Hand-over note, visit to a city network operator

The customer wants a sealed, oil-filled three-phase distribution transformer for fenced outdoor substations. Its crews no longer have time to look after oil that breathes. It would take 500 a year.

**Ratings.** 1000 kVA, 10 kV to 400 V, 50 Hz, Dyn11, impedance 6% within a tenth. The ratio must be adjustable by ±2 steps of 2.5%, from outside, with the power off and the oil shut in. Losses: at most 1550 W without load and 10,500 W from load. Tests: 75 kV impulse, 28 kV for a minute.

**Duty.** Full load all year in air from -25 to 40 °C, with no fans or pumps; the top oil may rise 60 K. A short circuit on the 400 V side lasts up to 2 s at 24 kA. Earth faults on the 10 kV side are limited to 1 kA. Loss of oil must show at a glance, and a fault's pressure must be let out.

**Room.** 1900 mm long, 1200 mm wide, 1950 mm high. At most 3700 kg with oil, lifted in one piece.

**It must fit:**
- M16 anchors in pairs 175 mm apart, the pairs centred 820 mm apart lengthways and 760 mm across
- the crew's 125 mm rollers on 35 mm axles, for rolling it sideways
- spare bushings: 400 V, hole 70 mm, stem M42 x 3; 10 kV, hole 74 mm, four M10 studs on a 123 mm circle
- 400 V busbars 100 mm wide, four 13.5 mm holes, 50 mm across and 40 mm along
- 10 kV and earth lugs for M12
- the oil cart's DN 50 PN 6 flange, four M12 on 110 mm

**Cost.** Works cost of €13,000 or less.

**Us.** We are a transformer works with core, coil and plate shops. Our deburring tumbler takes nothing longer than 300 mm; larger edges are ground by hand, so keep those few.

# The design

## What 1000 kVA asks of iron, metal and oil

- Line current is 1,000,000 / (√3 × 400) = 1443 A at 400 V and 57.7 A at 10 kV. The 10 kV coils lie in delta and carry 33.3 A.
- 20 turns on the 400 V side give 231 / 20 = 11.55 V a turn. The 10 kV side then needs 866 turns, and 22 turns make a 2.5% step.
- The stepped core has 351 cm² gross, 337 cm² at 96% fill: 11.55 / (4.44 × 50 × 0.0337) = 1.54 T.
- At the loss limits, 12.05 kW must leave through the tank.
- The oil is 750 litres. Between 40 °C and a mean of 90 °C it swells by 750 × 0.00075 × 50 = 28 litres.

The swell and the heat shape the tank. The 24 kA fault shapes the 400 V conductors.

## Where the heat and the swell go

| Question | Chosen | Alternative | Why it loses |
|---|---|---|---|
| Swell | Hollow fins that bow | Gas cushion over the oil | Held to 20 kPa it needs 28 × 121 / 20 = 170 litres. Over 0.73 m² of tank that adds 232 mm, so 1993 mm high against 1950 |
| Heat | 106 fins, about 48 m² | Plain walls | About 5.2 m², or 2.3 kW/m² instead of 0.25 |
| End fins | End walls wider than the tank | End walls as wide as the tank | 516 / 43 = 12 fins an end instead of 23, which loses 6 m² |
| Winding metal | Aluminium | Copper | For the same resistance, 0.61 of the section at 3.3 times the density: twice the mass, of a dearer metal. The cost aim decides |
| Taps | One slide for three phases | Three rotary switches | Three shaft seals, and phases that can be set differently |

## A tank that works as a bellows

Each side has 30 fins 285 mm deep in 1.75 mm sheet; each end has 23 fins 130 mm deep in 1.5 mm. The side fins set the width: 2 × (258 + 285 + 1.75) = 1090 mm. Their faces are not tied together, so they can bow. I estimate 3.2 litres a kPa, so full load gives about 28 / 3.2 = 9 kPa. At -25 °C without load the oil shrinks by 750 × 0.00075 × 65 = 37 litres, which pulls the tank about 11 kPa below the air outside; the pressure-cycle test must cover that too.

The end walls overhang the tank. Behind each overhang a hemmed sheet closes an oil pocket 8 mm deep, which feeds the outer fins.

Relief at 20 kPa plus 11.5 kPa of oil head puts about 32 kPa on the floor. Belts, ribs and two cradles brace the 4 mm trough. At the top, a neck and flat frame carry the cover on 56 M12 bolts. Steel stops limit the gasket's squeeze from 5 to 4 mm.

The cover is 10 mm S355 because the whole transformer hangs from it. Four lugs at 8.2 kN lift 32.8 kN, or 3.34 t, if they share it evenly.

## Core and coils

Three limbs stand 460 mm apart. The 400 V coil is foil, 610 x 1.25 mm: 1443 / 762 = 1.9 A/mm². The 10 kV coil outside it is strip, 8.5 x 3 mm, at 1.3 A/mm². Between them lie 5 mm of oil, a 2 mm barrier and 5 mm of oil. Neighbouring phases stand 36 mm apart, with a board between.

Four M16 tie rods draw the upper clamp beams down onto the coils. The beams have slots for the yoke studs, so they can travel 5 mm either way and press the coils again after drying.

## Holding 24 kA

Aluminium bars rise from the foil to round-edged copper links of 60 x 10 mm, which run at 1443 / 578 = 2.5 A/mm². Flexible copper packs join the links to the bushings, so the coils can settle without loading porcelain. Densified-wood cleats hold the links and forks hold the neutral bar. Props stand under the steps of the coils' finish bars. I estimate about 54 MPa in those bars in a fault, so they must be drawn stock, not annealed.

The four 400 V stems pass through one stainless plate in the cover. In mild steel, a closed ring of iron would surround each stem and heat up.

A fault from a 400 V terminal to the cover leaves by the tank and its earth bolts. Copper holds 143 A/mm² for 1 s while it heats from 90 to 250 °C, so for 2 s the cover needs bonds of 24,000 × √2 / 143 = 238 mm². A single strap of 30 x 2 mm, with 32 mm² at its hole, would hold only 3.2 kA. Six tinned copper straps of 44 x 4 mm therefore reach round the gasket's joint along the 400 V side. Each has (44 - 14) × 4 = 120 mm² at its hole and holds 12 kA, so the two beside a bushing can carry its fault alone only if they share it evenly. How the six share it is still to be worked out.

Steel holds 52 A/mm² for the same second and the same heating. The side wall below the straps needs 24,000 × √2 / 52 = 653 mm², which is 373 mm of its 1428 mm length. The two earth bosses are 60 mm across: with a throat of 3 mm, each one's weld has 565 mm² and holds 21 kA. Bosses of 32 mm would hold 11 kA each, less than half the fault. The station must lead both earth bolts to its earth, each with at least 150 mm² of copper. Paint stays off the steel under straps and earth lugs, which is greased instead.

## Changing the ratio with the oil shut in

A handle turns a 21-tooth, module 2 pinion. A 60° step moves the rack 21 × 1.047 = 22 mm, which is the pitch of the contact studs. Three sprung bridges on one slide each join two neighbouring studs, so all phases change together. A plunger locks the handle in five holes.

## Fittings in the oil

- Relief valve: a 7.5 N spring on a 22 mm bore opens at 7.5 / 380 mm² = 20 kPa.
- Oil gauge: a float carries a red marker in a clear dome and drops 34 mm as oil is lost.
- A DN 50 butterfly valve meets the oil cart; a small valve gives samples.

## Materials and processes at 500 a year

| Pieces | Material | Process and what it asks |
|---|---|---|
| Fin walls | S235 | Corrugated from coil; one pitch of 43 mm throughout |
| Trough, neck, frame, ribs | S235 | Laser, brake, saw; flat pieces and straight seams |
| Cover, lugs | S355 | Laser; the cover's rim is ground, the lugs fit the tumbler |
| Core | Grain-oriented steel | Mitred strips in seven widths, stacked in step laps |
| Coils | Aluminium, paper | Wound with their duct strips |
| Links, bars | Copper, aluminium | Sawn stock, drilled or bent; copper tinned where it meets aluminium |
| Busbar flags, 400 V stems | Brass, copper | Drop forged, then machined; 2000 of each a year repay their dies |
| Bushings | Porcelain | Turned green, glazed, fired |
| Cleats, forks, props | Densified wood | Sawn or routed |
| Switch slide, pinion | Phenolic laminate | Routed or turned; teeth milled or hobbed |
| Caps, relief valve's body and disc, drain body | Brass | Turned |
| Gaskets | NBR | Cut from sheet |

Bought: fasteners, O-rings, butterfly valve, dial thermometer, index plunger, cable lugs, weld studs.

## Order of assembly

1. Weld the tank, leak-test it empty at no more than 0.2 bar, and paint it.
2. Stack the lower yoke and limbs; clamp them; lower the coils on; lace in the upper yoke.
3. Fit bushings and switch to the painted cover, and hang core and coils under it.
4. Join the leads, dry, press the coils again, then fit props and packings and bolt the link cleats down.
5. Lower everything into the tank onto rubber buffers and bolt the cover down, with its bond straps.
6. Fill under vacuum, with the same vacuum round the tank so that the fins don't fold in, and close at 40 °C.

## Check against the brief

| Target | Verdict |
|---|---|
| 10 / 0.4 kV, ±2 x 2.5% | Met: 822 to 910 turns against 20, set from outside; the Dyn11 phase shift is to be tested |
| Impedance 6% ± a tenth | To be tested; estimate 6.4% |
| 1550 W and 10,500 W | To be tested; load loss is estimated at the limit, with no margin, so work out the stray loss first and give the coils more section if they need it |
| 75 kV, 28 kV | To be tested |
| 60 K oil rise, -25 to 40 °C | To be tested |
| 24 kA for 2 s | For a fault to the cover the section is enough if no strap takes more than 12 kA, with 720 mm² of bonds against 238 and both earth bolts led to the station's earth; its joints and all the rest are to be tested on a prototype |
| 10 kV earth fault, 1 kA | Met for a fault to the cover, by its six bond straps with 120 mm² each at the hole; to be tested for a fault to the core, whose earth strap has only 10.5 mm² and holds 10.5 × 143 / √2 = 1.06 kA for 2 s. Ask the customer how long such a fault lasts, and thicken the strap if it is longer |
| Oil loss visible, pressure let out | Oil loss: the gauge shows it, but whether its 16 mm marker can be read from outside the locked fence is to be checked. Pressure: to be tested, both where the valve opens and whether it vents a fault's gas fast enough |
| 1900 x 1200 x 1950 mm | Met: 1710 x 1090 x 1761 |
| 3700 kg | Mass met: 2960 kg nominal. A sum of the parts gives 3320, which takes up nearly all of the lugs' 3.34 t, so weigh the first one and test its lift. Lift not met yet: two slings can end up with all of it, so before release, and before anyone hoists the first unit, lugs, cover and bolts must be worked out for 3320 × 9.81 / 2 = 16.3 kN a lug, plus the slings' slant |
| Anchors, bushings, busbars, lugs, oil cart | Met: 18 mm anchor holes 175 mm apart, centred 820 x 760 mm; bushing holes 70 and 74 mm, stems M42 x 3, four M10 studs on 123 mm; flags with four 13.5 mm holes, 50 x 40 mm; M12 for lugs; DN 50 valve with four M12 on 110 mm |
| Rolling sideways | Met; the axle holes are 36 mm wide and 35 mm above the floor, so a 125 mm roller on its 35 mm axle, with 0.5 mm of play above the hole's middle, lifts the skids by 62.5 - 35 - 0.5 = 27 mm |
| €13,000 | Not costed; material, bought parts and shop hours must be added up before an offer |
| Few hand-ground edges | Chiefly 11 pieces a transformer: cover, two cradles, two trough ends, two side belts and four skid channels. No number is set, so our plate shop must say whether that is few |

Trade-offs I accept:

- Flux rises to about 1.73 T beside the yoke studs' holes.
- The skids' cross plates also have axle holes, 78 mm up, but a 125 mm roller does not reach the floor from them. It rolls sideways only.
- Work on anything inside means lifting the cover.

Not accepted; the model that follows still has a lift sized for 8.2 kN a lug and can't be released until the lift and the folds' life are settled, and no unit may be switched on until its station's gate is:

- Terminals are bare and rely on the fence. A crew inside it can touch them, so the station must keep its gate locked until both sides are off and earthed.
- At 20 kPa the skin of the side fins' folds yields once, and I expect a set of about 0.7 litres. The folds' life must be worked out before release, and the relief pressure lowered if it is too short. This needs a pressure-cycle test.

design.py (build123d, millimetres) builds the pieces and their assembly, and ends with product, the parts list, where each made piece names the folder of its shop programs. Its other words: bodies: what moves as one, the first standing still; joins: how the copies of a body hold; joints: a tree, each at 0 in the pose drawn; after: joints that move first; holds_by: the pair that keeps a setting, or hand, or load; stops: copies that meet at the end of a range; couples: gears, screws, belts and cables; springs: their two ends; order: each copy with the way it comes from, and how far; show: about six seconds of the product at work; comes_out: pulls right out; yearly: how many are made in a year; spec: the ratings, loads, sizes and flows of such a product; harnesses: wires and cables with their ends, holds and runs, cut to length; fills: oil, gas, sand, potting or vacuum in a vessel, not drawn. Part 1 of 5:

FILE: design.py
"""Sealed oil distribution transformer, 1000 kVA, 10 / 0.4 kV, Dyn11, in a corrugated tank."""

from math import acos, atan2, ceil, cos, degrees, hypot, pi, radians, sin, sqrt, tan

from build123d import *


# Standard parts. Thread: across flats, bolt head, nut, washer (bore, outside, thickness), clearance hole
FLATS = {8: 13, 10: 16, 12: 18, 16: 24}
HEAD = {8: 5.3, 10: 6.4, 12: 7.5, 16: 10}
NUT = {8: 6.8, 10: 8.4, 12: 10.8, 16: 14.8}
WASHER = {8: (8.4, 16, 1.6), 10: (10.5, 20, 2), 12: (13, 24, 2.5), 16: (17, 30, 3)}
LOCK_WASHER = {8: (8.1, 14.8, 2), 10: (10.2, 18.1, 2.2), 16: (16.2, 27.4, 3.5)}  # DIN 127 B, as pressed flat
THIN_NUT = {12: 6, 16: 8}  # ISO 4035
CONICAL = (13, 29, 3)  # DIN 6796 for M12, as pressed flat
STUD_COLLAR = (12.5, 4)  # ISO 13918 PD M10
CLEAR = {4: 4.5, 5: 5.5, 8: 9, 10: 11, 12: 13.5, 16: 17.5}
COARSE = {4: 0.7, 5: 0.8, 8: 1.25, 10: 1.5, 12: 1.75, 16: 2}
FINE = 1.5  # pitch of the fittings' threads
G1, G1_PITCH, G1_DEPTH, G1_LEAD_IN = 33.25, 2.309, 1.5, 30  # ISO 228 pipe thread
FIT_UP = 0.5  # gap a side where a cut plate is welded into or round another piece
EDGE = 0.5  # chamfer on turned edges and at the mouths of threads
EDGE_BREAK = 0.3  # of cut edges that a hand meets, on pieces too large to tumble

# Skids
GAUGE_X, GAUGE_Y = 760, 820
SKID_L, SKID_H, SKID_FLANGE, SKID_T, SKID_GAP = 1030, 70, 40, 5, 130
AXLE_D, ANCHOR_D = 36, 18
ROLLER_PLATE_Z, ROLLER_PLATE_H, ROLLER_PLATE_T = 8, 120, 6
ROLLER_PLATE_HOLES = [(70, AXLE_D), (34, 12)]  # height, diameter

# Tank: half sizes are over the trough and the neck
TANK_X, TANK_Y, TANK_T, TROUGH_R = 258, 723.5, 4, 5
FLOOR_Z = SKID_H + TANK_T
FIN_Z, FIN_H, FIN_PITCH, FIN_GAP, WALL_T, WALL_RIM = 264, 1042, 43, 6, 1.5, 10
SIDE_FINS, SIDE_FIN_DEPTH = 30, 285
SIDE_WALL_T = 1.75
END_FINS, END_FIN_DEPTH = 23, 130
WALL_Z, WALL_H = FIN_Z - WALL_RIM, FIN_H + 2 * WALL_RIM
TROUGH_H = FIN_Z - SKID_H
WING_X, WING_GAP, HEM_LEG, WING_STRIP_T = 538.5, 8, 17, 4  # the end walls overhang the tank as flat oil pockets
HEM_R = (WING_GAP + WALL_T) / 2
WING_Y, WING_W = TANK_Y + WALL_T - HEM_R, WING_X - TANK_X
SIDE_WALL_L = 2 * (WING_Y - HEM_R - WALL_T)
FIN_ROD_D = 8  # welded across the seams that close the fins, flush with their tips
FIN_ROD_ZS = (FIN_Z - FIN_ROD_D / 2, FIN_Z + FIN_H + FIN_ROD_D / 2)
END_ROD_L = (END_FINS - 1) * FIN_PITCH + 14
STAY_W, STAY_X = 16, 9.5 * FIN_PITCH
PLUG_WELDS, PLUG_WELD_D, PLUG_WELD_PITCH = 5, 10, 174
WING_STAY = ((PLUG_WELDS - 1) * PLUG_WELD_PITCH + 2 * STAY_W, STAY_W, WING_GAP)
BELT_Z, BELT_T, SIDE_BELT_W, END_BELT_W = 240, 8, 60, 40
RIB_W, RIB_H, RIB_T, RIB_COPE = (GAUGE_X - SKID_GAP) / 2 - TANK_X, BELT_Z - SKID_H, 8, 10
CRADLE_Y, CRADLE_DEPTH, CRADLE_R = 110, 40, 60
NECK_Z, NECK_H = FIN_Z + FIN_H, 80
FRAME_Z, FRAME_X, FRAME_Y, FRAME_T = NECK_Z + NECK_H, 306, 777, 8
BORE_X, BORE_Y = TANK_X - TANK_T, TANK_Y - TANK_T
DOUBLER_T, DOUBLER_Z = 6, NECK_Z + (NECK_H + FRAME_T) / 2
SIDE_DOUBLER, END_DOUBLER = (2 * (BORE_Y - DOUBLER_T), NECK_H, DOUBLER_T), (2 * BORE_X, NECK_H, DOUBLER_T)
STOP_W, STOP_T, STOP_INSET = 6, 4, 4
SIDE_STOP_L, END_STOP_L = 2 * (FRAME_Y - STOP_INSET) + STOP_W, 2 * (FRAME_X - STOP_INSET) - STOP_W
GASKET_X, GASKET_Y, GASKET_W, GASKET_T, GASKET_CORNER = 277, 744, 21, 5, 4
BRACKET_T = 6
GUSSET_W, GUSSET_H, GUSSET_NOTCH, GUSSET_Y, THIRD_GUSSET_Y = 46, 78, (6, 28), 270, 172
EAR_W, EAR_H, EAR_HOLE = 46, 62, 22
EARTH_BOSS_D, EARTH_BOSS_H, EARTH_Y, EARTH_Z = 60, 24, 620, 150  # wide, so that both bosses' welds together carry a 400 V fault's current
RATING_W, RATING_H, RATING_T, RATING_SCREWS = 180, 54, 1, (166, 40)
RATING_Z = FRAME_Z - 35
FLOOR_PIN_D, FLOOR_PIN_H, FLOOR_PIN_X = 20, 52, 195
RESIDUE_Y, RESIDUE_BOSS_D, RESIDUE_BOSS_H, PLUG_D, PLUG_L, PLUG_RING = 620, 36, 18, 20, 14, (20.2, 24, 1.5)

# Small drain valve, at which samples are drawn, and the G1 sockets
SOCKET_D, SOCKET_H, SOCKET_NECK_D, SOCKET_NECK_L = 52, 5, 44, 13
WELD_PLAY = 0.4  # of a fitting in the hole that it is welded into
SOCKET_HOLE, RESIDUE_HOLE = SOCKET_NECK_D + WELD_PLAY, PLUG_D + 2
PORT_SEAL, PORT_SEAL_FITTED, PORT_L = (33.5, 46, 2), 1.6, 16
DRAIN_Y, DRAIN_Z = -648, 118
DRAIN_W, DRAIN_CORNER, DRAIN_L, DRAIN_OUTLET_D, DRAIN_OUTLET_AT = 46, 4, 37, 12, 13
DRAIN_OUTLET_TAPPED = 10  # M12 x 1.5, for a sampling hose's nipple
DRAIN_BORE, DRAIN_SEAT, DRAIN_THREAD_D, DRAIN_THREAD_ZS, DRAIN_OPEN = 10, 3, 18, (11, 22), 3 * 360
SPINDLE_D, SPINDLE_END = 20, 29
SPINDLE_PLAY, SPINDLE_THREAD_AT, SPINDLE_HEAD_AT, SPINDLE_KEY, SPINDLE_PILOT = 0.1, 13, 23, 8, (8.1, 10)
SPINDLE_RING, SPINDLE_RING_AT, O_RING_PLAY = (17, 2), 26, 0.8
SPINDLE_MOUTH_D, LEAD_IN_ANGLE, LEAD_IN_R = 21.2, 20, 1  # lead-in for the O-ring, to ISO 3601-2
CIRCLIP_D, CIRCLIP_T, CIRCLIP_SLOT, CIRCLIP_W, CIRCLIP_GAP, CIRCLIP_LUG, CIRCLIP_HOLE = 21, 1, 1.1, 2.3, 5, 4.2, 2  # DIN 472 20 x 1
CIRCLIP_AT = SPINDLE_END + FINE * DRAIN_OPEN / 360  # stops the open spindle
CIRCLIP_GROOVE_AT = CIRCLIP_AT + CIRCLIP_T - CIRCLIP_SLOT

# Butterfly valve for filling and emptying, between flanges drilled to EN 1092-1 DN 50 PN 6; height from the floor
VALVE_Z, VALVE_PIPE_D, VALVE_PIPE_WALL, VALVE_PIPE_L = 140, 60.3, 4, 120
VALVE_PIPE_BORE = VALVE_PIPE_D - 2 * VALVE_PIPE_WALL
FLANGE_D, FLANGE_T, FLANGE_CIRCLE, FLANGE_HOLE, FLANGE_TURNS = 140, 12, 110, 14, (-45, 45, 135, 225)
VALVE_D, VALVE_BORE, VALVE_L, VALVE_NECK_L, VALVE_LEVER_L = 90, 50, 43, 80, 100
VALVE_GASKET, VALVE_RECESS = (60, 80, 5), 4  # the gasket lies in the flange's recess, and the valve is bolted down metal to metal
VALVE_GRIP = VALVE_L / 2 + FLANGE_T  # from the valve's middle to the back of a flange

# Cover
COVER_X, COVER_Y, COVER_T = 310, 780, 10  # the whole transformer is lifted by it
UNDER_Z = FRAME_Z + FRAME_T + STOP_T
TOP_Z = UNDER_Z + COVER_T
SIDE_BOLTS, SIDE_BOLT_PITCH, SIDE_BOLT_X = 21, 74, 286
END_BOLTS, END_BOLT_PITCH, END_BOLT_Y = 7, 71, 755
COVER_HOLE = 14
BOND_ATS = [(-SIDE_BOLT_X, k * SIDE_BOLT_PITCH) for k in (-5, -3, -1, 1, 3, 5)]  # on both sides of each LV bushing, clear of the gussets
BOND_W, BOND_T, BOND_R, BOND_TAIL, BOND_REACH = 44, 4, 4, 15, 32  # two straps carry 24 kA for 2 s
LUG_X, LUG_Y, LUG_W, LUG_H, LUG_T, LUG_HOLE, LUG_HOLE_Z, LUG_CORNER, LUG_R = 108, 640, 100, 94, 8, 50, 48, 27, 20
HANGER_Y, HANGER_BOSS_D, HANGER_TAPPED, HANGER_DRILLED = 565, 32, 30, 36

# LV bushings, 1 kV 2000 A; heights from the cover's top
LV_X, LV_PITCH, LV_HOLE = -153, 195, 70
LV_PLATE_W, LV_PLATE_R = 150, 30
LV_PLATE_L = 3 * LV_PITCH + LV_PLATE_W
SEAT_GASKET_T, SEAT_Z = 4, 3.2  # a bushing's gasket, free and squeezed
LV_D, LV_WAIST_D, LV_TOP_D, LV_H, LV_BORE, LV_SPIGOT_D, LV_SPIGOT_L = 114, 92, 78, 72, 44, 66, 26
LV_FOOT_H, LV_WAIST_Z, LV_SHED_Z, LV_SHED_T = 15, 28, 53, 10
LV_INNER_D, LV_INNER_H, LV_PACKING_T, LV_PACKING_FREE, LV_PACKING_PLAY = 104, 38, 2, 2.5, 0.4
LV_STEM_D, LV_STEM_PITCH, LV_STEM_TOP, LV_THREAD_Z = 42, 3, 227, 92
LV_COLLAR_D, LV_COLLAR_H, PADDLE_T, PADDLE_L, PADDLE_LAP_Z = 64, 14, 40, 77, -108
LV_COLLAR_Z = -COVER_T - LV_INNER_H - 2 * LV_PACKING_T
LV_SEAL, LV_SEAL_SEAT = (41, 8), 11  # O-ring, and the legs of its triangular room
LV_GASKET = (LV_SPIGOT_D, LV_D - 10, SEAT_GASKET_T)
LV_PACKING = (LV_SPIGOT_D + LV_PACKING_PLAY, LV_INNER_D, LV_PACKING_FREE)
COLLAR_PACKING = (LV_STEM_D + LV_PACKING_PLAY, LV_COLLAR_D, LV_PACKING_T)
CAP_GAP, CAP_PLAY = 1, 0.5  # a cap squeezes its seal by a fifth, until its rim lands on a washer
SEAL_RISE = 1 - cos(pi / 4)  # of an O-ring's middle, in legs of its room
LV_CAP_D, LV_CAP_H, LV_CAP_R, LV_NUT_FLATS, LV_NUT_H = 75, 27, 8, 70, 35
LV_CAP_WASHER = (66, LV_CAP_D, CAP_GAP)
LV_NUT_Z = LV_H + CAP_GAP + LV_CAP_H
FLAG_Z, CLAMP_D, CLAMP_H, CLAMP_REACH, CLAMP_W, CLAMP_SLIT = 156, 60, 74, 57, 44, 8
CLAMP_BOLT_X, CLAMP_BOLT_ZS = -39, (18, 56)
FLAG_X, FLAG_W, FLAG_T, FLAG_ROOT, FLAG_H = 33, 100, 16, 86, 197
FLAG_HOLES, FLAG_HOLE_EDGE = (50, 40), 20  # bar end 100: across, along
FLAG_HOLES_Z = FLAG_H - FLAG_HOLE_EDGE - FLAG_HOLES[1] / 2
FLAG_FRONT, FLAG_BACK, FLAG_LEDGE_Z, FLAG_CORNER = FLAG_X - FLAG_T / 2, FLAG_X + FLAG_T / 2, CLAMP_H + 1, 4
SADDLE_W, SADDLE_TOE, SADDLE_WING_Z = 58, 10, 46
FORGING_DRAFT, FORGING_STOCK, FORGING_R = 3, 1, 4

# HV bushings, 12 kV 250 A; heights from the top of their seats
HV_X, HV_PITCH, HV_HOLE, HV_STUD_CIRCLE, HV_STUD_L = 167, 350, 74, 123, 40
HV_SEAT_D, HV_SEAT_T = 150, 8
HV_CORE_D, HV_SHED_D, HV_SHED_ZS, HV_NECK_D, HV_H = 66, 122, (72, 129), 44, 172
HV_SHED_T, HV_SHED_ROOT, HV_SHED_DRIP = 17, 22, 3
HV_FLANGE_D, HV_FLANGE_Z = 98, 17
HV_TAIL_D, HV_TAIL_L, HV_BORE, HV_THROAT, HV_THROAT_L = 68, 76, 20, 14, 20
HV_GASKET = (HV_TAIL_D, HV_FLANGE_D - 2, SEAT_GASKET_T)
CLAW_W, CLAW_H, CLAW_NOSE_R, CLAW_HEEL_R = 22, 25, 38, 73
CLAW_NOSE, CLAW_THROAT, CLAW_HEEL = (r - HV_STUD_CIRCLE / 2 for r in (CLAW_NOSE_R, HV_FLANGE_D / 2 + 2, CLAW_HEEL_R))
CLAW_SECTION = [(CLAW_HEEL, 0, 0.5), (CLAW_HEEL, CLAW_H, 2), (CLAW_NOSE, CLAW_H, 3), (CLAW_NOSE, HV_FLANGE_Z, 0.5), (CLAW_THROAT, HV_FLANGE_Z, 1.5),
                (CLAW_THROAT, 6, 0.5), (CLAW_HEEL - 4, 6, 1.5), (CLAW_HEEL - 4, 0, 0.5)]
HV_RING_D, HV_RING_T, HV_RING_EAR = 118, 3, 24
HV_STEM_D, HV_STEM_TOP, HV_STEM_L, HV_THREAD_TOP, HV_THREAD_FOOT = 12, 256, 374, 75, 42
HV_SEAL, HV_SEAL_SEAT = (11, 5), 7
HV_CAP_D, HV_CAP_H, HV_CAP_TOP_D, HV_CAP_R = 36, 11, 24, 4
HV_CAP_WASHER = (28, HV_CAP_D, CAP_GAP)
HV_NUT_Z = HV_H + CAP_GAP + HV_CAP_H
HV_BUSH_D, HV_BUSH_T, HV_BUSH_BORE = 40, 4, 12.2
HV_BUSH_SPIGOT, HV_BUSH_CHEEK, HV_BUSH_PLAY, HV_BUSH_DRAFT = 10, 3, 1, 1
HV_GROOVE_W, HV_GROOVE_DEPTH, HV_KEY_H = 8, 6, 4
HV_COLLAR_Z = -HV_TAIL_L - HV_BUSH_T - NUT[12]  # under the nut that the bush holds
HV_LUG_Z = HV_COLLAR_Z - WASHER[12][2]

# Oil gauge; heights from the cover's top
OIL_GAUGE_AT = (-212, 675)
PIPE_D, PIPE_BORE, PIPE_H, PIPE_THREAD = 33, 23, 80, 15
FLOAT_GUIDE_D, FLOAT_GUIDE_T, OIL_HOLE_D, OIL_HOLE_CIRCLE = 25, 2, 4, 14
DOME_GASKET, DOME_Z = (18, 30, 2), PIPE_H + 1.6
DOME_D, DOME_H, DOME_CROWN, DOME_WALL, DOME_FLANGE_T, DOME_ROOT = 22, 60, 8, 2, 3, 1
DOME_WASHER = (24, DOME_GASKET[1], 1)  # as wide as the glass's flange, so the nut's thread passes it
GAUGE_NUT_FLATS, GAUGE_NUT_Z, GAUGE_NUT_H, GAUGE_NUT_BORE = 38, 68, 20, 24
GAUGE_NUT_DEPTH = DOME_Z + DOME_FLANGE_T + DOME_WASHER[2] - GAUGE_NUT_Z
FLOAT_D, FLOAT_H, FLOAT_ROD_D, FLOAT_ROD_HOLE, FLOAT_ROD_IN, FLOAT_DROP = 20, 60, 3, 3.1, 12, 34
MARKER_D, MARKER_H = 14, 16
FLOAT_TOP, MARKER_Z = PIPE_H - FLOAT_GUIDE_T, PIPE_H + FLOAT_DROP
FLOAT_ROD_L = MARKER_Z - FLOAT_TOP + 2 * FLOAT_ROD_IN

# Relief valve, 20 kPa; heights from its shoulder
RELIEF_AT = (25, 640)
RELIEF_FLATS, RELIEF_HEX_H, RELIEF_NECK_D, RELIEF_BORE = 55, 10, 28, 22
RELIEF_D, RELIEF_VENT_Z, RELIEF_FLOOR_Z = 52, 22, 34  # the flange that the cap screws onto
RELIEF_VENTS, RELIEF_VENT_D, RELIEF_VENT_CIRCLE = 8, 8, 37
RELIEF_SEAT_Z, RELIEF_LAND = 40, 0.5
RELIEF_DISC_D, RELIEF_SEAL_T, RELIEF_DISC_Z, RELIEF_SPRING_Z, RELIEF_ROOF_Z, RELIEF_LIFT = 28, 3, 42.5, 46, 66, 4
RELIEF_STEM_D, RELIEF_STEM_PLAY, RELIEF_STEM_L, RELIEF_GUIDE_D, RELIEF_GUIDE_L = 6, 0.2, 14, 14, 19
RELIEF_CAP_Z, RELIEF_CAP_FLATS, RELIEF_CAP_HEX_H, RELIEF_CHAMBER, RELIEF_CAP_T = 18, 60, 22, 46, 4
RELIEF_SPRING_D, RELIEF_WIRE, RELIEF_COILS, RELIEF_SPRING_FREE = 16, 1.2, 6, 28  # presses with 7.5 N

# Filler and thermometer pocket
FILLER_AT, FILLER_D, FILLER_BORE, FILLER_H, FILLER_PITCH, FILLER_THREAD = (190, 500), 48, 36, 40, 2, 20
FILLER_GASKET, FILLER_GASKET_FITTED = (34, 45, 3), 2.4
FILLER_SHOULDER_D, FILLER_CAP_FLATS, FILLER_CAP_Z, FILLER_CAP_H = 56, 55, FILLER_H - FILLER_THREAD, 28
FILLER_CAP_DEPTH = FILLER_H + FILLER_GASKET_FITTED - FILLER_CAP_Z
POCKET_AT, POCKET_D, POCKET_L, POCKET_HEAD_D, POCKET_HEAD_H, POCKET_BORE = (-55, 560), 22, 64, 32, 26, 9
POCKET_THREAD, POCKET_DEPTH = 15, 82
DIAL_D, DIAL_Z, DIAL_THREAD_D, DIAL_THREAD_L = 63, 23, 20, 12
DIAL_TICKS, DIAL_TICK_R, DIAL_SWEEP = 13, 25, 270

# Core: packets as (width of the sheets, half the stack over them) in a circle of 220
PACKETS = [(210, 32), (195, 50), (175, 66), (155, 78), (130, 88), (100, 97), (60, 105)]
LIMB_PITCH, WINDOW_H, LAMINATION_T = 460, 700, 0.27
MITRE_STEPS, MITRE_STEP = 5, 5
YOKE_H, STACK_X = PACKETS[0][0], PACKETS[-1][1]
FOOT_L, FOOT_W, FOOT_T, FOOT_HOLE, FOOT_SINK_D = 450, 80, 20, 24, 36
FOOT_PAD_T, FOOT_SPACER_D, FOOT_SPACER_WALL = 4, 34, 8
BUFFER, BUFFER_FITTED = (FLOOR_PIN_D - 0.5, 56, 20), 16  # free and squeezed: they take up 3 either way in the tank's depth
FOOT_Z = FLOOR_Z + BUFFER_FITTED
LOWER_Z = FOOT_Z + FOOT_T + FOOT_PAD_T + YOKE_H / 2
UPPER_Z = LOWER_Z + WINDOW_H + YOKE_H
CORE_Z = (LOWER_Z + UPPER_Z) / 2

# Yoke clamps
BEAM_L, BEAM_H, BEAM_FLANGE, BEAM_T = 1260, 140, 50, 10
PAD_L, PAD_H, PAD_T, PAD_PITCH = 200, 100, 3, 420
BEAM_X = STACK_X + PAD_T
ROD_X, TIE_Y, TIE_L = 137, LIMB_PITCH / 2, 850
BEAM_TRAVEL = 5  # up or down, in the upper beams' slots: the tie rods, at 48 N m, draw them onto the coils before and after drying
ROD_SLEEVE = (17, 23, UPPER_Z - LOWER_Z - BEAM_H - BEAM_TRAVEL - 2)  # short of the upper beam at its lowest
STUD_Y, STUD_SPREAD, STUD_L = 600, 70, 295  # M16 at the beams' ends, tightened last, to 15 N m
YOKE_STUD_Y, YOKE_STUD_L, YOKE_HOLE = 170, 305, 18  # M12 through each yoke on both sides of the centre limb, tightened after the tie rods, to 48 N m
STUD_SLEEVE, STUD_INSULATOR, YOKE_WASHER = (13, 17, 2 * (BEAM_X + BEAM_T) - 1), (13, 56, 3), (13, 50, 10)
HANGER_BOSS_H = UNDER_Z - UPPER_Z - BEAM_H / 2 - WASHER[16][2]
FOOT_SPACER_H = LOWER_Z - BEAM_H / 2 - FOOT_Z - FOOT_T
STRAP_X, STRAP_Y, STRAP_W, STRAP_T, STRAP_R, STRAP_DROP, STRAP_TAIL = 92, 70, 30, 0.5, 1, BEAM_H / 2, 15

# Coils: radii from the limb's axis
LV_TURNS, LV_FOIL, LV_VOLTS, LV_AMPS = 20, (610, 1.25), 231, 1443
HV_TURNS, TAP_TURNS, HV_STRIP, HV_VOLTS, HV_AMPS = 866, 22, (8.5, 3), 10000, 33.3  # on the middle tap
HV_INNER_TURNS = 420  # six layers of 70; the outer coil has seven
COIL_H = 640  # over the edge strips: the foil and the HV layers stop 15 short of each end
COIL_Z = CORE_Z - COIL_H / 2
COIL_TOP = COIL_Z + COIL_H
CORE_TUBE_R, LV_IN_R, LV_BUILD, LV_WRAP, DUCT, MAIN_T, HV_INNER_BUILD, HV_OUTER_BUILD = 112, 114, 30, 1, 5, 2, 21, 25
LV_DUCT_R, LV_OUT_R = LV_IN_R + LV_BUILD / 2, LV_IN_R + LV_BUILD + DUCT
MAIN_R = LV_OUT_R + DUCT
HV_IN_R = MAIN_R + MAIN_T + DUCT  # 12 from the LV coil, for the 28 kV test
HV_DUCT_R = HV_IN_R + HV_INNER_BUILD
HV_OUT_R = HV_DUCT_R + DUCT + HV_OUTER_BUILD
STRIP_W, STRIP_T, STRIP_STEP, STRIP_LAST, STRIP_ON_FLANK, LV_DUCT_ARC = 10, 4.9, 30, 120, 30, 270
RING_IN_R, RING_R, RING_T, RING_GROOVE_W, RING_GROOVE_DEPTH = LV_IN_R + 0.5, 232, 20, 30, 8
RING_GAP, BARRIER_W, BARRIER_H, BARRIER_T = 100, 240, WINDOW_H - 2, 3
RING_NOTCH_XS, RING_SLOT_W, RING_NOTCH_R = (132, 160), 24, 8  # where the start lead's slot and the other leads' notch begin
WEDGE_W, WEDGE_T, WEDGE_TIP, WEDGE_TAPER_L = 20, 6.5, 2, 120
BLOCK_L, BLOCK_W, BLOCK_Y = 60, 50, 110
BLOCK_H = COIL_Z - RING_T - LOWER_Z - BEAM_H / 2
WINDOW_PACKING, WINDOW_PACKING_Y = (64, 76, (WINDOW_H - COIL_H) / 2 - RING_T), 177

# LV bars
BAR_T, BAR_R, LEAD_W, LINK_W, LAP_PITCH = 10, 15, 70, 60, 36
LINK_X = LV_X - PADDLE_T / 2 - BAR_T / 2
START_ROOT_X, START_X, START_STEP_Z, START_LAP_Z = -LV_IN_R - BAR_T / 2, LINK_X - BAR_T, COIL_TOP + 50, COIL_TOP + 156
FINISH_ROOT_X, FINISH_X, FINISH_STEP_Z, NEUTRAL_Z = START_ROOT_X - LV_BUILD - BAR_T, -216, COIL_TOP + 33, COIL_TOP + 92  # all turns lie between the bars
BULGE_X = FINISH_ROOT_X - BAR_T / 2
FLANK = degrees(atan2(LEAD_W / 2, BULGE_X) - acos((LV_OUT_R - LV_WRAP) / hypot(BULGE_X, LEAD_W / 2)))  # where the turns leave the round for the finish bar
FOIL_T, FLEXIBLE_R, FLEXIBLE_NECK, FLEXIBLE_BOW = 0.2, 10, 8, 18
STEM_LAP_Z = TOP_Z + PADDLE_LAP_Z
# Centre lines: a lead bar rises through its coil, steps out under the beam and rises again
START_LINE, FINISH_LINE = ([(0, 0), (0, step - COIL_Z), (out, step - COIL_Z), (out, top - COIL_Z)] for out, step, top in (
    (START_X - START_ROOT_X, START_STEP_Z, START_LAP_Z + LINK_W / 2), (FINISH_X - FINISH_ROOT_X, FINISH_STEP_Z, NEUTRAL_Z + LEAD_W / 2)))
# A flexible is straight over both laps, and bows out between them
BOW_FOOT, BOW_HEAD = START_LAP_Z + LINK_W / 2 + FLEXIBLE_NECK, STEM_LAP_Z - LEAD_W / 2 - FLEXIBLE_NECK
PHASE_FLEXIBLE_LINE, NEUTRAL_FLEXIBLE_LINE = ([(x - LINK_X, z - STEM_LAP_Z) for x, z in (*lower, (LINK_X, BOW_HEAD), (LINK_X, STEM_LAP_Z + LEAD_W / 2))] for lower in (
    ((START_X, START_LAP_Z - LINK_W / 2), (START_X, BOW_FOOT), (START_X - FLEXIBLE_BOW, (BOW_FOOT + BOW_HEAD) / 2)),
    ((FINISH_X, NEUTRAL_Z - LEAD_W / 2), (FINISH_X, NEUTRAL_Z + LEAD_W / 2 + FLEXIBLE_NECK), (FINISH_X - FLEXIBLE_BOW, BOW_FOOT))))
NEUTRAL_L = 2 * LIMB_PITCH + LEAD_W
BAR_FORK_YS, BAR_FORK_Z = (-350, -135, 135, 350), UPPER_Z - BEAM_H / 2 + BEAM_T
BAR_FORK_H, BAR_FORK_PRONG, BAR_FORK_R, BAR_FORK_PLAY = 28, 14, 4, 0.4
BAR_PACKING = (BEAM_FLANGE, 45, UPPER_Z - BEAM_H / 2 - START_STEP_Z - BAR_T / 2)
BAR_PROP, BAR_PROP_X = (16, LEAD_W, FINISH_STEP_Z - BAR_T / 2 - COIL_TOP), (FINISH_ROOT_X + FINISH_X) / 2
LINK_CLEATS = [(-350,), (-LV_PITCH / 4,), (160, 350)]  # their places along links a, b and c
LINK_CLEAT_YS = [y for ys in LINK_CLEATS for y in ys]
LINK_CLEAT_T, LINK_CLEAT_H, LINK_CLEAT_WALL, LINK_CLEAT_PLAY, LINK_CLEAT_R, LINK_SHIM_T = 25, 35, 16, 0.4, 4, 10
LINK_CLEAT_Z = UPPER_Z + BEAM_H / 2 + LINK_SHIM_T
LINK_SHIM_ENDS = (BEAM_X - ROD_X, BEAM_X + BEAM_FLANGE - LINK_CLEAT_R - ROD_X)  # outward from its bolt

# HV leads and their cleats
LEAD_X, LEAD_HOLE, LINE_LEAD_Y, LEAD_INSET = 195, 7.3, 77, 4
LEAD_SET_ZS = (COIL_TOP + 16, COIL_TOP + 42)  # between these a lead is bent out, clear of the beam
CLEAT_L, CLEAT_H, CLEAT_T = 1230, 30, 20
LEAD_BRACKET_YS = (-TIE_Y, TIE_Y, -TIE_Y / 2, 1.5 * TIE_Y)
CLEAT_BOLT_YS = sorted((-STUD_Y, STUD_Y, *LEAD_BRACKET_YS))
CLEAT_POST_L = LEAD_X - CLEAT_T - BEAM_X - BEAM_T
DELTA_XS, DELTA_Z = (176, 213), 1250  # where the delta's links run along the core
CABLE_LUG_W, CABLE_LUG_T, CABLE_LUG_L, CABLE_LUG_BARREL = 19, 2.5, 38, (5.5, 8.5, 20)  # DIN 46235, 16 mm2, M12
CABLE_LUG_TURNS = (-90, -90, -50, -90, 90, 90)  # the way each lead leaves its stem: A start, A finish, B start, ...

# Off-circuit tap switch, five positions
SHAFT_Y, SWITCH_Z = 230, 1325
TAP_PITCH, TAP_STUDS, TAP_ANGLE, TAP_STEPS = 22, 6, 60, 2
TAP_RANGE = TAP_STEPS * TAP_ANGLE
TAP_SETTINGS = range(-TAP_RANGE, TAP_RANGE + 1, TAP_ANGLE)
MODULE, TEETH, PRESSURE_ANGLE, BACKLASH, RACK_GAPS = 2, 21, 20, 0.2, 21
PITCH_R = MODULE * TEETH / 2
PINION_W, PINION_HUB_D, PINION_PIN_Z = 24, 32, 24
SLIDE_L, SLIDE_W, SLIDE_H, SLIDE_CHAMFER, SLIDE_PLAY = 980, 24, 30, 3, 0.3
MESH_PLAY = 0.6  # the rack stands off the pinion by more than welding can move gland and brackets
SLIDE_X = PITCH_R - MODULE + MESH_PLAY
BRIDGE_L, BRIDGE_W, BRIDGE_T, BRIDGE_CHAMFER, BRIDGE_POCKET = 36, 14, 12, 1.5, 8
CONTACT_X = SLIDE_X + SLIDE_W + BRIDGE_T / 2
CONTACT_SPRING_D, CONTACT_WIRE, CONTACT_SPRING_L, CONTACT_SPRING_PITCH = 8, 1, 13, 20
CONTACT_COILS, CONTACT_SPRING_FREE = 6, 17  # presses with 20 N
SPRING_HOLE, SPRING_HOLE_DEPTH = 8.5, BRIDGE_T / 2 + CONTACT_SPRING_L
TAP_D, TAP_HOLE = 10, 10.2
TAP_HEAD_D, TAP_HEAD_H, TAP_THREAD_L, TAP_BARREL_D, TAP_BARREL_BORE, TAP_L = 16, 6, 24, 8, 5.5, 36
CONTACT_BAR_X, CONTACT_BAR_L, CONTACT_BAR_H, CONTACT_BAR_T = CONTACT_X + TAP_HEAD_H, 1070, 68, 12
GUIDE_YS, GUIDE_L, GUIDE_T, GUIDE_BOLT_PITCH = (-352, -108, 108, 352), 46, 24, 48
SHAFT_D, SHAFT_PLAY, O_RING, O_RING_ZS, CROSS_PIN = 16, 0.08, (12, 2.5), (-14, -2, 9), (4, 30)  # two rings hold the oil in, the third the rain out
GLAND_D, GLAND_H, GLAND_NECK_D, GLAND_NECK_L = 56, 15, 36, 48
GLAND_BUSH_D, GLAND_BUSH_L, GLAND_BUSH_TIGHT, GLAND_LEAD_IN = 20, 12, 0.04, 0.6
GLAND_TAPPED, GLAND_DRILLED = 8, 11  # blind, so that no oil passes the screws
INDEX_D, INDEX_T, INDEX_R, INDEX_SCREW_R, STOP_R, STOP_PIN = 144, 6, 47, 22, 34, (5, 20)
TICK_R, TICK_L, TICK_W, TICK_DEPTH = 66, 8, 0.7, 0.3
INDEX_SCREW_TURNS, INDEX_SINK_D, INDEX_PLAY, STOP_OVERRUN = (60, 180, 300), 11.2, 0.8, 0.2
HANDLE_L, HANDLE_W, HANDLE_H, HANDLE_HUB_D, HANDLE_CHAMFER, HANDLE_FOOT_D, END_PLAY = 128, 26, 20, 34, 1.5, 24, 0.5
HANDLE_Z = TOP_Z + GLAND_H + INDEX_T + END_PLAY
SHAFT_Z = SWITCH_Z - PINION_W / 2
SHAFT_L, SHAFT_PIN_ZS = HANDLE_Z + HANDLE_H - SHAFT_Z, (SWITCH_Z + PINION_PIN_Z - SHAFT_Z, HANDLE_Z + HANDLE_H / 2 - SHAFT_Z)
PLUNGER_D, PLUNGER_PIN, PLUNGER_TRAVEL, PLUNGER_HEX, PLUNGER_KNOB = 12, 6, 6, (14, 7), (25, 24)

PHASE_YS = (-LIMB_PITCH, 0, LIMB_PITCH)
LV_YS = [(k - 1.5) * LV_PITCH for k in range(4)]  # a, b, c, neutral
LINK_REACHES = [abs(stem - coil) for coil, stem in zip(PHASE_YS, LV_YS)]
HV_YS = (-HV_PITCH, 0, HV_PITCH)
TAP_YS = [y + (k - (TAP_STUDS - 1) / 2) * TAP_PITCH for y in PHASE_YS for k in range(TAP_STUDS)]
LINE_YS = [y + side * LINE_LEAD_Y for y in PHASE_YS for side in (-1, 1)]
SIDE_BOLT_YS = [(k - (SIDE_BOLTS - 1) / 2) * SIDE_BOLT_PITCH for k in range(SIDE_BOLTS)]
END_BOLT_XS = [(k - (END_BOLTS - 1) / 2) * END_BOLT_PITCH for k in range(END_BOLTS)]
SIDES = (-1, 1)
BOLT_XYS = [(s * SIDE_BOLT_X, y) for s in SIDES for y in SIDE_BOLT_YS] + [(x, s * END_BOLT_Y) for s in SIDES for x in END_BOLT_XS]
FLANGE_XYS = [(FLANGE_CIRCLE / 2 * cos(radians(turn)), FLANGE_CIRCLE / 2 * sin(radians(turn))) for turn in FLANGE_TURNS]

ABOVE = (Align.CENTER, Align.CENTER, Align.MIN)
BELOW = (Align.CENTER, Align.CENTER, Align.MAX)
STANDING = (Align.CENTER, Align.MIN)
CORNER = (Align.MIN, Align.MIN)
RIGHT, LEFT, BACK, FRONT, UP, DOWN = (1, 0, 0), (-1, 0, 0), (0, 1, 0), (0, -1, 0), (0, 0, 1), (0, 0, -1)


# Sketches and features that several pieces share

def outline(*corners, plane=Plane.XZ):
    """A closed outline through corners (u, v) or (u, v, radius)."""
    with BuildSketch(plane) as sketch:
        with BuildLine():
            Polyline(*[corner[:2] for corner in corners], close=True)
        make_face()
        for u, v, radius in (corner for corner in corners if len(corner) == 3):
            fillet(sketch.vertices().sort_by_distance((u, v, 0))[0], radius)
    return sketch.sketch


def bent_section(path, thickness, radius):
    """The edge view of strip bent along a centre line, with that inside radius."""
    with BuildSketch(Plane.XZ) as sketch:
        for side in (Side.LEFT, Side.RIGHT):
            with BuildLine():
                FilletPolyline(*path, radius=radius + thickness / 2)
                offset(amount=thickness / 2, side=side)
            make_face()
    return sketch.sketch


def channel_section(height, flange, wall):
    """A channel along X with its back on y = 0. Its roots are square, not round"""
    with BuildSketch(Plane.YZ) as sketch:
        Rectangle(flange, height, align=(Align.MIN, Align.CENTER))
        with Locations((wall, 0)):
            Rectangle(flange, height - 2 * wall, align=(Align.MIN, Align.CENTER), mode=Mode.SUBTRACT)
    return sketch.sketch


def ring(bore, outside, height):
    with BuildPart() as part:
        Cylinder(outside / 2, height, align=ABOVE)
        Hole(bore / 2)
    return part.part


def plate(length, width, thickness):
    with BuildPart() as part:
        Box(length, width, thickness, align=ABOVE)
    return part.part


def hexagon(flats, height):
    """A hexagon on z = 0 with its corners turned off."""
    inner, outer = flats / 2 - 0.1, flats * 0.6
    drop = (outer - inner) * tan(radians(30))
    with BuildPart() as part:
        with BuildSketch():
            RegularPolygon(flats / 2, 6, major_radius=False)
        extrude(amount=height)
        revolve(outline((0, 0), (inner, 0), (outer, drop), (outer, height - drop), (inner, height), (0, height)), Axis.Z, mode=Mode.INTERSECT)
    return part.part


def undercut_width(pitch):
    return ceil(1.6 * pitch)


def undercut(diameter, pitch, shoulder, way=1, male=True):
    """The section of the groove in which a thread ends; the thread lies that way from the shoulder."""
    floor, mouth = (diameter / 2 - 0.75 * pitch, diameter / 2 + 1) if male else (diameter / 2 + 0.25, diameter / 2 - 1)
    end = shoulder + way * undercut_width(pitch)
    return outline((floor, shoulder), (mouth, shoulder), (mouth, end), (floor, end))


def ring_grooves(bore, cord, *heights):
    """The sections of a shaft's grooves for O-rings of that size."""
    with BuildSketch(Plane.XZ) as sketch, Locations(*[(bore / 2, z) for z in heights]):
        Rectangle(cord, cord + O_RING_PLAY, align=(Align.MIN, Align.CENTER))
    return sketch.sketch


def rims(shape, *heights):
    """The round edges about the Z axis at those heights, the smallest first."""
    circles = shape.edges().filter_by(GeomType.CIRCLE)
    return circles.filter_by(lambda edge: any((edge.arc_center - Vector(0, 0, z)).length < 0.01 for z in heights)).sort_by(SortBy.RADIUS)


def tapped_boss(size, outside, height):
    """Welded on at z = 0."""
    with BuildPart() as boss:
        Cylinder(outside / 2, height, align=ABOVE)
        Hole(size / 2)
        chamfer(rims(boss, height), EDGE)
    return boss.part


def threaded_neck(bore, diameter, height, pitch, length):
    """A tube that is welded on at z = 0, with an outside thread at its top."""
    with BuildPart() as neck:
        Cylinder(diameter / 2, height, align=ABOVE)
        chamfer(rims(neck, height), 0.75 * pitch)
        revolve(undercut(diameter, pitch, height - length), Axis.Z, mode=Mode.SUBTRACT)
        Hole(bore / 2)
    return neck.part


def cap_nut(flats, height, diameter, pitch, depth):
    """A hexagon with a blind thread that opens at z = 0."""
    with BuildPart() as cap:
        add(hexagon(flats, height))
        Hole(diameter / 2, depth)
        chamfer(rims(cap, 0)[0], EDGE)
        revolve(undercut(diameter, pitch, depth, -1, male=False), Axis.Z, mode=Mode.SUBTRACT)
    return cap.part


def port_stud():
    """A G1 thread under a shoulder at z = 0."""
    with BuildPart() as stud:
        revolve(outline((0, 0), (G1 / 2, 0), (G1 / 2, G1_DEPTH * tan(radians(G1_LEAD_IN)) - PORT_L), (G1 / 2 - G1_DEPTH, -PORT_L), (0, -PORT_L)), Axis.Z)
        revolve(undercut(G1, G1_PITCH, 0, -1), Axis.Z, mode=Mode.SUBTRACT)
    return stud.part


def polar(radius, angle):
    return radius * cos(radians(angle)), radius * sin(radians(angle))


# Skids and tank

def make_skid_channel():
    with BuildPart() as channel:
        extrude(channel_section(SKID_H, SKID_FLANGE, SKID_T), SKID_L / 2, both=True)
        with Locations(Plane.XZ), GridLocations(GAUGE_X, 0, 2, 1):
            Hole(AXLE_D / 2)
        with Locations((0, (SKID_FLANGE + SKID_T) / 2)), GridLocations(GAUGE_X, 0, 2, 1):
            Hole(ANCHOR_D / 2)
    return channel.part


def make_roller_plate():
    with BuildPart() as part:
        with BuildSketch():
            Rectangle(SKID_GAP, ROLLER_PLATE_H, align=STANDING)
            for height, diameter in ROLLER_PLATE_HOLES:
                with Locations((0, height)):
                    Circle(diameter / 2, mode=Mode.SUBTRACT)
        extrude(amount=ROLLER_PLATE_T)
    return part.part


def make_trough():
    x, z = TANK_X - TANK_T / 2, TANK_T / 2
    with BuildPart() as trough:
        extrude(bent_section([(-x, TROUGH_H), (-x, z), (x, z), (x, TROUGH_H)], TANK_T, TROUGH_R), BORE_Y, both=True)
        with Locations(Plane((-x, DRAIN_Y, DRAIN_Z - SKID_H), z_dir=LEFT)):
            Hole(SOCKET_HOLE / 2, TANK_T)
        with Locations(Plane((x, 0, VALVE_Z - SKID_H), z_dir=RIGHT)):
            Hole(VALVE_PIPE_BORE / 2, TANK_T)
        with Locations((0, RESIDUE_Y)):
            Hole(RESIDUE_HOLE / 2)
    return trough.part


def make_trough_end():
    return plate(2 * TANK_X, TROUGH_H, TANK_T)


def make_side_belt():
    """Holds the trough's rim, and with it the side wall, against the oil's pressure."""
    return plate(2 * BORE_Y, SIDE_BELT_W, BELT_T)


def make_end_belt():
    """Lies inside the trough's end, level with the side belts, and ties them together."""
    return plate(2 * BORE_X, END_BELT_W, BELT_T)


def make_skid_rib():
    """Stands over a skid channel's web, and props the trough's side and its belt."""
    with BuildPart() as rib:
        with BuildSketch() as face:
            Rectangle(RIB_W, RIB_H, align=CORNER)
            chamfer(face.vertices().sort_by_distance((0, RIB_H, 0))[0], RIB_COPE)  # clears the belt's seam
        extrude(amount=RIB_T / 2, both=True)
    return rib.part


def make_cradle():
    """Carries the floor between the skids, and ties it to both side belts."""
    side, reach = TANK_X + FIT_UP, TANK_X + RIB_W
    with BuildPart() as cradle:
        with BuildSketch():
            add(outline((0, 0), (0, -CRADLE_DEPTH), (reach, -CRADLE_DEPTH, CRADLE_R), (reach, RIB_H), (side + RIB_COPE, RIB_H), (side, RIB_H - RIB_COPE), (side, 0),
                        plane=Plane.XY))
            mirror(about=Plane.YZ)
        extrude(amount=RIB_T / 2, both=True)
    return cradle.part


def fin_wall(length, count, depth, thickness):
    """Hollow fins toward +y, open to the oil. The tank is shut full at 40 C, and their free faces bow in or out as the oil cools or warms.

    Their folds and ends are square, not round and pinched
    """
    with BuildPart() as wall:
        Box(length, thickness, WALL_H, align=Align.MIN)
        with Locations((length / 2, 0, WALL_H / 2)), GridLocations(FIN_PITCH, 0, count, 1):
            rooted = (Align.CENTER, Align.MIN, Align.CENTER)
            Box(FIN_GAP + 2 * thickness, depth + thickness, FIN_H, align=rooted)
            Box(FIN_GAP, depth, FIN_H - 2 * thickness, align=rooted, mode=Mode.SUBTRACT)
    return wall.part


def make_side_wall():
    """Its fins take nearly all of the oil's swell, 8% at the relief pressure, so their faces are not tied to each other."""
    return fin_wall(SIDE_WALL_L, SIDE_FINS, SIDE_FIN_DEPTH, SIDE_WALL_T)


def make_end_wall():
    return fin_wall(2 * WING_X, END_FINS, END_FIN_DEPTH, WALL_T)


def make_wing_sheet():
    """The back of an end wall's overhang, hemmed round that wall's edge."""
    outer = HEM_R + WALL_T
    with BuildPart() as sheet:
        with BuildSketch():
            with BuildLine():
                Polyline((0, -outer), (-WING_W, -outer), (-WING_W, -HEM_R), (0, -HEM_R))
                ThreePointArc((0, -HEM_R), (HEM_R, 0), (0, HEM_R))
                Polyline((0, HEM_R), (-HEM_LEG, HEM_R), (-HEM_LEG, outer), (0, outer))
                ThreePointArc((0, outer), (outer, 0), (0, -outer))
            make_face()
        extrude(amount=WALL_H / 2, both=True)
        with Locations(Plane.XZ), Locations((STAY_X - WING_X, 0)), GridLocations(0, PLUG_WELD_PITCH, 1, PLUG_WELDS):
            Hole(PLUG_WELD_D / 2)
    return sheet.part


def make_wing_strip():
    """Shuts a wing's pocket above or below."""
    with BuildPart() as strip:
        with BuildSketch():
            with BuildLine():
                Polyline((0, HEM_R), (0, HEM_R - WALL_T), (-WING_W, HEM_R - WALL_T), (-WING_W, -HEM_R), (0, -HEM_R))
                ThreePointArc((0, -HEM_R), (HEM_R, 0), (0, HEM_R))
            make_face()
        extrude(amount=WING_STRIP_T)
    return strip.part


def round_bar(diameter, length):
    with BuildPart() as bar:
        Cylinder(diameter / 2, length, align=ABOVE)
    return bar.part


def make_wing_stay():
    """Ties the faces of a wing's pocket: it is stitch welded to the end wall between two fins, and the wing sheet is plug welded to it."""
    return plate(*WING_STAY)


def make_side_rod():
    return round_bar(FIN_ROD_D, SIDE_WALL_L)


def make_end_rod():
    return round_bar(FIN_ROD_D, END_ROD_L)


def make_neck_side():
    return plate(2 * BORE_Y, NECK_H, TANK_T)


def make_neck_end():
    return plate(2 * TANK_X, NECK_H, TANK_T)


def make_side_doubler():
    """Laps neck and frame inside, and keeps the neck from bowing out; the thin wall still meets only the neck's plate."""
    return plate(*SIDE_DOUBLER)


def make_end_doubler():
    return plate(*END_DOUBLER)


def frame_bar(length, width, holes):
    with BuildPart() as bar:
        with BuildSketch():
            Rectangle(length, width, align=STANDING)
            with Locations(*holes):
                Circle(COVER_HOLE / 2, mode=Mode.SUBTRACT)
        extrude(amount=FRAME_T)
    return bar.part


def make_frame_side():
    return frame_bar(2 * FRAME_Y, FRAME_X - BORE_X, [(y, SIDE_BOLT_X - BORE_X) for y in SIDE_BOLT_YS])


def make_frame_end():
    return frame_bar(2 * BORE_X, FRAME_Y - BORE_Y, [(x, END_BOLT_Y - BORE_Y) for x in END_BOLT_XS])


def make_side_stop():
    """The cover is bolted down on the stops, which limit the gasket's squeeze to a fifth."""
    return plate(SIDE_STOP_L, STOP_W, STOP_T)


def make_end_stop():
    return plate(END_STOP_L, STOP_W, STOP_T)


def make_gusset():
    with BuildPart() as gusset:
        with BuildSketch():
            Rectangle(GUSSET_W, GUSSET_H, align=CORNER)
            Rectangle(*GUSSET_NOTCH, align=CORNER, mode=Mode.SUBTRACT)  # clears the wall's lap seam
        extrude(amount=BRACKET_T / 2, both=True)
    return gusset.part


def make_lashing_ear():
    with BuildPart() as ear:
        Box(EAR_W, EAR_H, BRACKET_T)
        Hole(EAR_HOLE / 2)
    return ear.part


def make_floor_pin():
    with BuildPart() as pin:
        Cylinder(FLOOR_PIN_D / 2, FLOOR_PIN_H, align=ABOVE)
        chamfer(pin.edges().sort_by(Axis.Z)[-1], 6)
    return pin.part


def make_earth_boss():
    return tapped_boss(12, EARTH_BOSS_D, EARTH_BOSS_H)


def make_residue_boss():
    return tapped_boss(PLUG_D, RESIDUE_BOSS_D, RESIDUE_BOSS_H)


def make_port_socket():
    with BuildPart() as socket:
        Cylinder(SOCKET_D / 2, SOCKET_H, align=ABOVE)
        Cylinder(SOCKET_NECK_D / 2, SOCKET_NECK_L, align=BELOW)
        Hole(G1 / 2)
        chamfer(rims(socket, SOCKET_H, -SOCKET_NECK_L), EDGE)
    return socket.part


def screwed_plate(thickness, hole):
    with BuildPart() as part:
        with BuildSketch():
            RectangleRounded(RATING_W, RATING_H, 3)
            with GridLocations(*RATING_SCREWS, 2, 2):
                Circle(hole / 2, mode=Mode.SUBTRACT)
        extrude(amount=thickness)
    return part.part


def make_plate_holder():
    return screwed_plate(BRACKET_T, 4)  # tapped M4


def make_rating_plate():
    return screwed_plate(RATING_T, CLEAR[4])


def make_cover_gasket():
    with BuildPart() as gasket:
        with BuildSketch():
            RectangleRounded(2 * GASKET_X, 2 * GASKET_Y, GASKET_W + GASKET_CORNER)
            RectangleRounded(2 * (GASKET_X - GASKET_W), 2 * (GASKET_Y - GASKET_W), GASKET_CORNER, mode=Mode.SUBTRACT)
        extrude(amount=GASKET_T)
    return gasket.part


# Drain valves

def make_port_seal():
    return ring(*PORT_SEAL)

def make_drain_body():
    """From the tank outward: the seat, the outlet, the spindle's thread, a smooth bore for its O-ring, and the circlip's groove.

    One cone leads the oiled ring into the mouth, and a second leads it out of the groove again; the circlip bears on the groove's square outer flank.
    """
    bore, chamber, major, gland = DRAIN_BORE / 2, (DRAIN_THREAD_D - FINE) / 2, DRAIN_THREAD_D / 2, SPINDLE_D / 2
    mouth, groove, slope = SPINDLE_MOUTH_D / 2, CIRCLIP_D / 2, tan(radians(LEAD_IN_ANGLE))
    low, high = DRAIN_THREAD_ZS
    with BuildPart() as body:
        Box(DRAIN_W, DRAIN_W, DRAIN_L, align=ABOVE)
        fillet(body.edges().filter_by(Axis.Z), DRAIN_CORNER)
        add(port_stud())
        revolve(outline((0, -PORT_L), (bore, -PORT_L), (bore, DRAIN_SEAT), (chamber, DRAIN_SEAT + chamber - bore), (chamber, low), (major, low), (major, high),
                        (gland, high), (gland, CIRCLIP_GROOVE_AT - (groove - gland) / slope, LEAD_IN_R), (groove, CIRCLIP_GROOVE_AT), (gland, CIRCLIP_GROOVE_AT),
                        (gland, DRAIN_L - (mouth - gland) / slope, LEAD_IN_R), (mouth, DRAIN_L), (0, DRAIN_L)), Axis.Z, mode=Mode.SUBTRACT)
        with Locations((0, 0, CIRCLIP_GROOVE_AT)):
            Cylinder(groove, CIRCLIP_SLOT, align=ABOVE, mode=Mode.SUBTRACT)
        with Locations(Plane((DRAIN_W / 2, 0, DRAIN_OUTLET_AT), z_dir=RIGHT)):
            CounterBoreHole((DRAIN_OUTLET_D - FINE) / 2, DRAIN_OUTLET_D / 2, DRAIN_OUTLET_TAPPED, DRAIN_W / 2)
    return body.part


def make_drain_spindle():
    tip, nose, major, head = DRAIN_BORE / 2 - 1, DRAIN_BORE / 2 + 1, DRAIN_THREAD_D / 2, (SPINDLE_D - SPINDLE_PLAY) / 2
    with BuildPart() as spindle:
        revolve(outline((0, DRAIN_SEAT - 1), (tip, DRAIN_SEAT - 1), (nose, DRAIN_SEAT + 1), (nose, SPINDLE_THREAD_AT), (major, SPINDLE_THREAD_AT),
                        (major, SPINDLE_HEAD_AT), (head, SPINDLE_HEAD_AT), (head, SPINDLE_END), (0, SPINDLE_END)), Axis.Z)
        chamfer(rims(spindle, SPINDLE_THREAD_AT)[-1], 1)
        chamfer(rims(spindle, SPINDLE_END), EDGE)
        revolve(undercut(DRAIN_THREAD_D, FINE, SPINDLE_HEAD_AT, -1), Axis.Z, mode=Mode.SUBTRACT)
        revolve(ring_grooves(*SPINDLE_RING, SPINDLE_RING_AT), Axis.Z, mode=Mode.SUBTRACT)
        with BuildSketch(Plane.XY.offset(SPINDLE_END)):
            RegularPolygon(SPINDLE_KEY / 2, 6, major_radius=False)
        extrude(amount=-SPINDLE_KEY, mode=Mode.SUBTRACT)
        with Locations((0, 0, SPINDLE_END)):
            Hole(SPINDLE_PILOT[0] / 2, SPINDLE_PILOT[1])
    return spindle.part


def make_valve_pipe():
    return ring(VALVE_PIPE_BORE, VALVE_PIPE_D, VALVE_PIPE_L)


def make_blank_flange():
    """Its face at z = 0 lands on the valve."""
    with BuildPart() as flange:
        Cylinder(FLANGE_D / 2, FLANGE_T, align=ABOVE)
        with Locations(*FLANGE_XYS):
            Hole(FLANGE_HOLE / 2)
        Hole(VALVE_GASKET[1] / 2, VALVE_RECESS)
    return flange.part


def make_valve_flange():
    with BuildPart() as flange:
        add(make_blank_flange())
        Hole(VALVE_PIPE_BORE / 2)
    return flange.part


def make_valve_gasket():
    return ring(*VALVE_GASKET)


# Cover and what is welded to it

def make_cover():
    holes = [(BOLT_XYS, COVER_HOLE), ([(HV_X, y) for y in HV_YS], HV_HOLE), ([OIL_GAUGE_AT], PIPE_BORE), ([RELIEF_AT], SOCKET_HOLE),
             ([FILLER_AT], FILLER_BORE), ([POCKET_AT], POCKET_D + WELD_PLAY), ([(0, SHAFT_Y)], GLAND_NECK_D + WELD_PLAY)]
    with BuildPart() as cover:
        with BuildSketch():
            RectangleRounded(2 * COVER_X, 2 * COVER_Y, 3)
            for places, diameter in holes:
                with Locations(*places):
                    Circle(diameter / 2, mode=Mode.SUBTRACT)
            with Locations((LV_X + FIT_UP, 0)):  # the LV plate is set against the outer edge
                RectangleRounded(LV_PLATE_W + 2 * FIT_UP, LV_PLATE_L + 2 * FIT_UP, LV_PLATE_R + FIT_UP, mode=Mode.SUBTRACT)
        extrude(amount=COVER_T)
    return cover.part
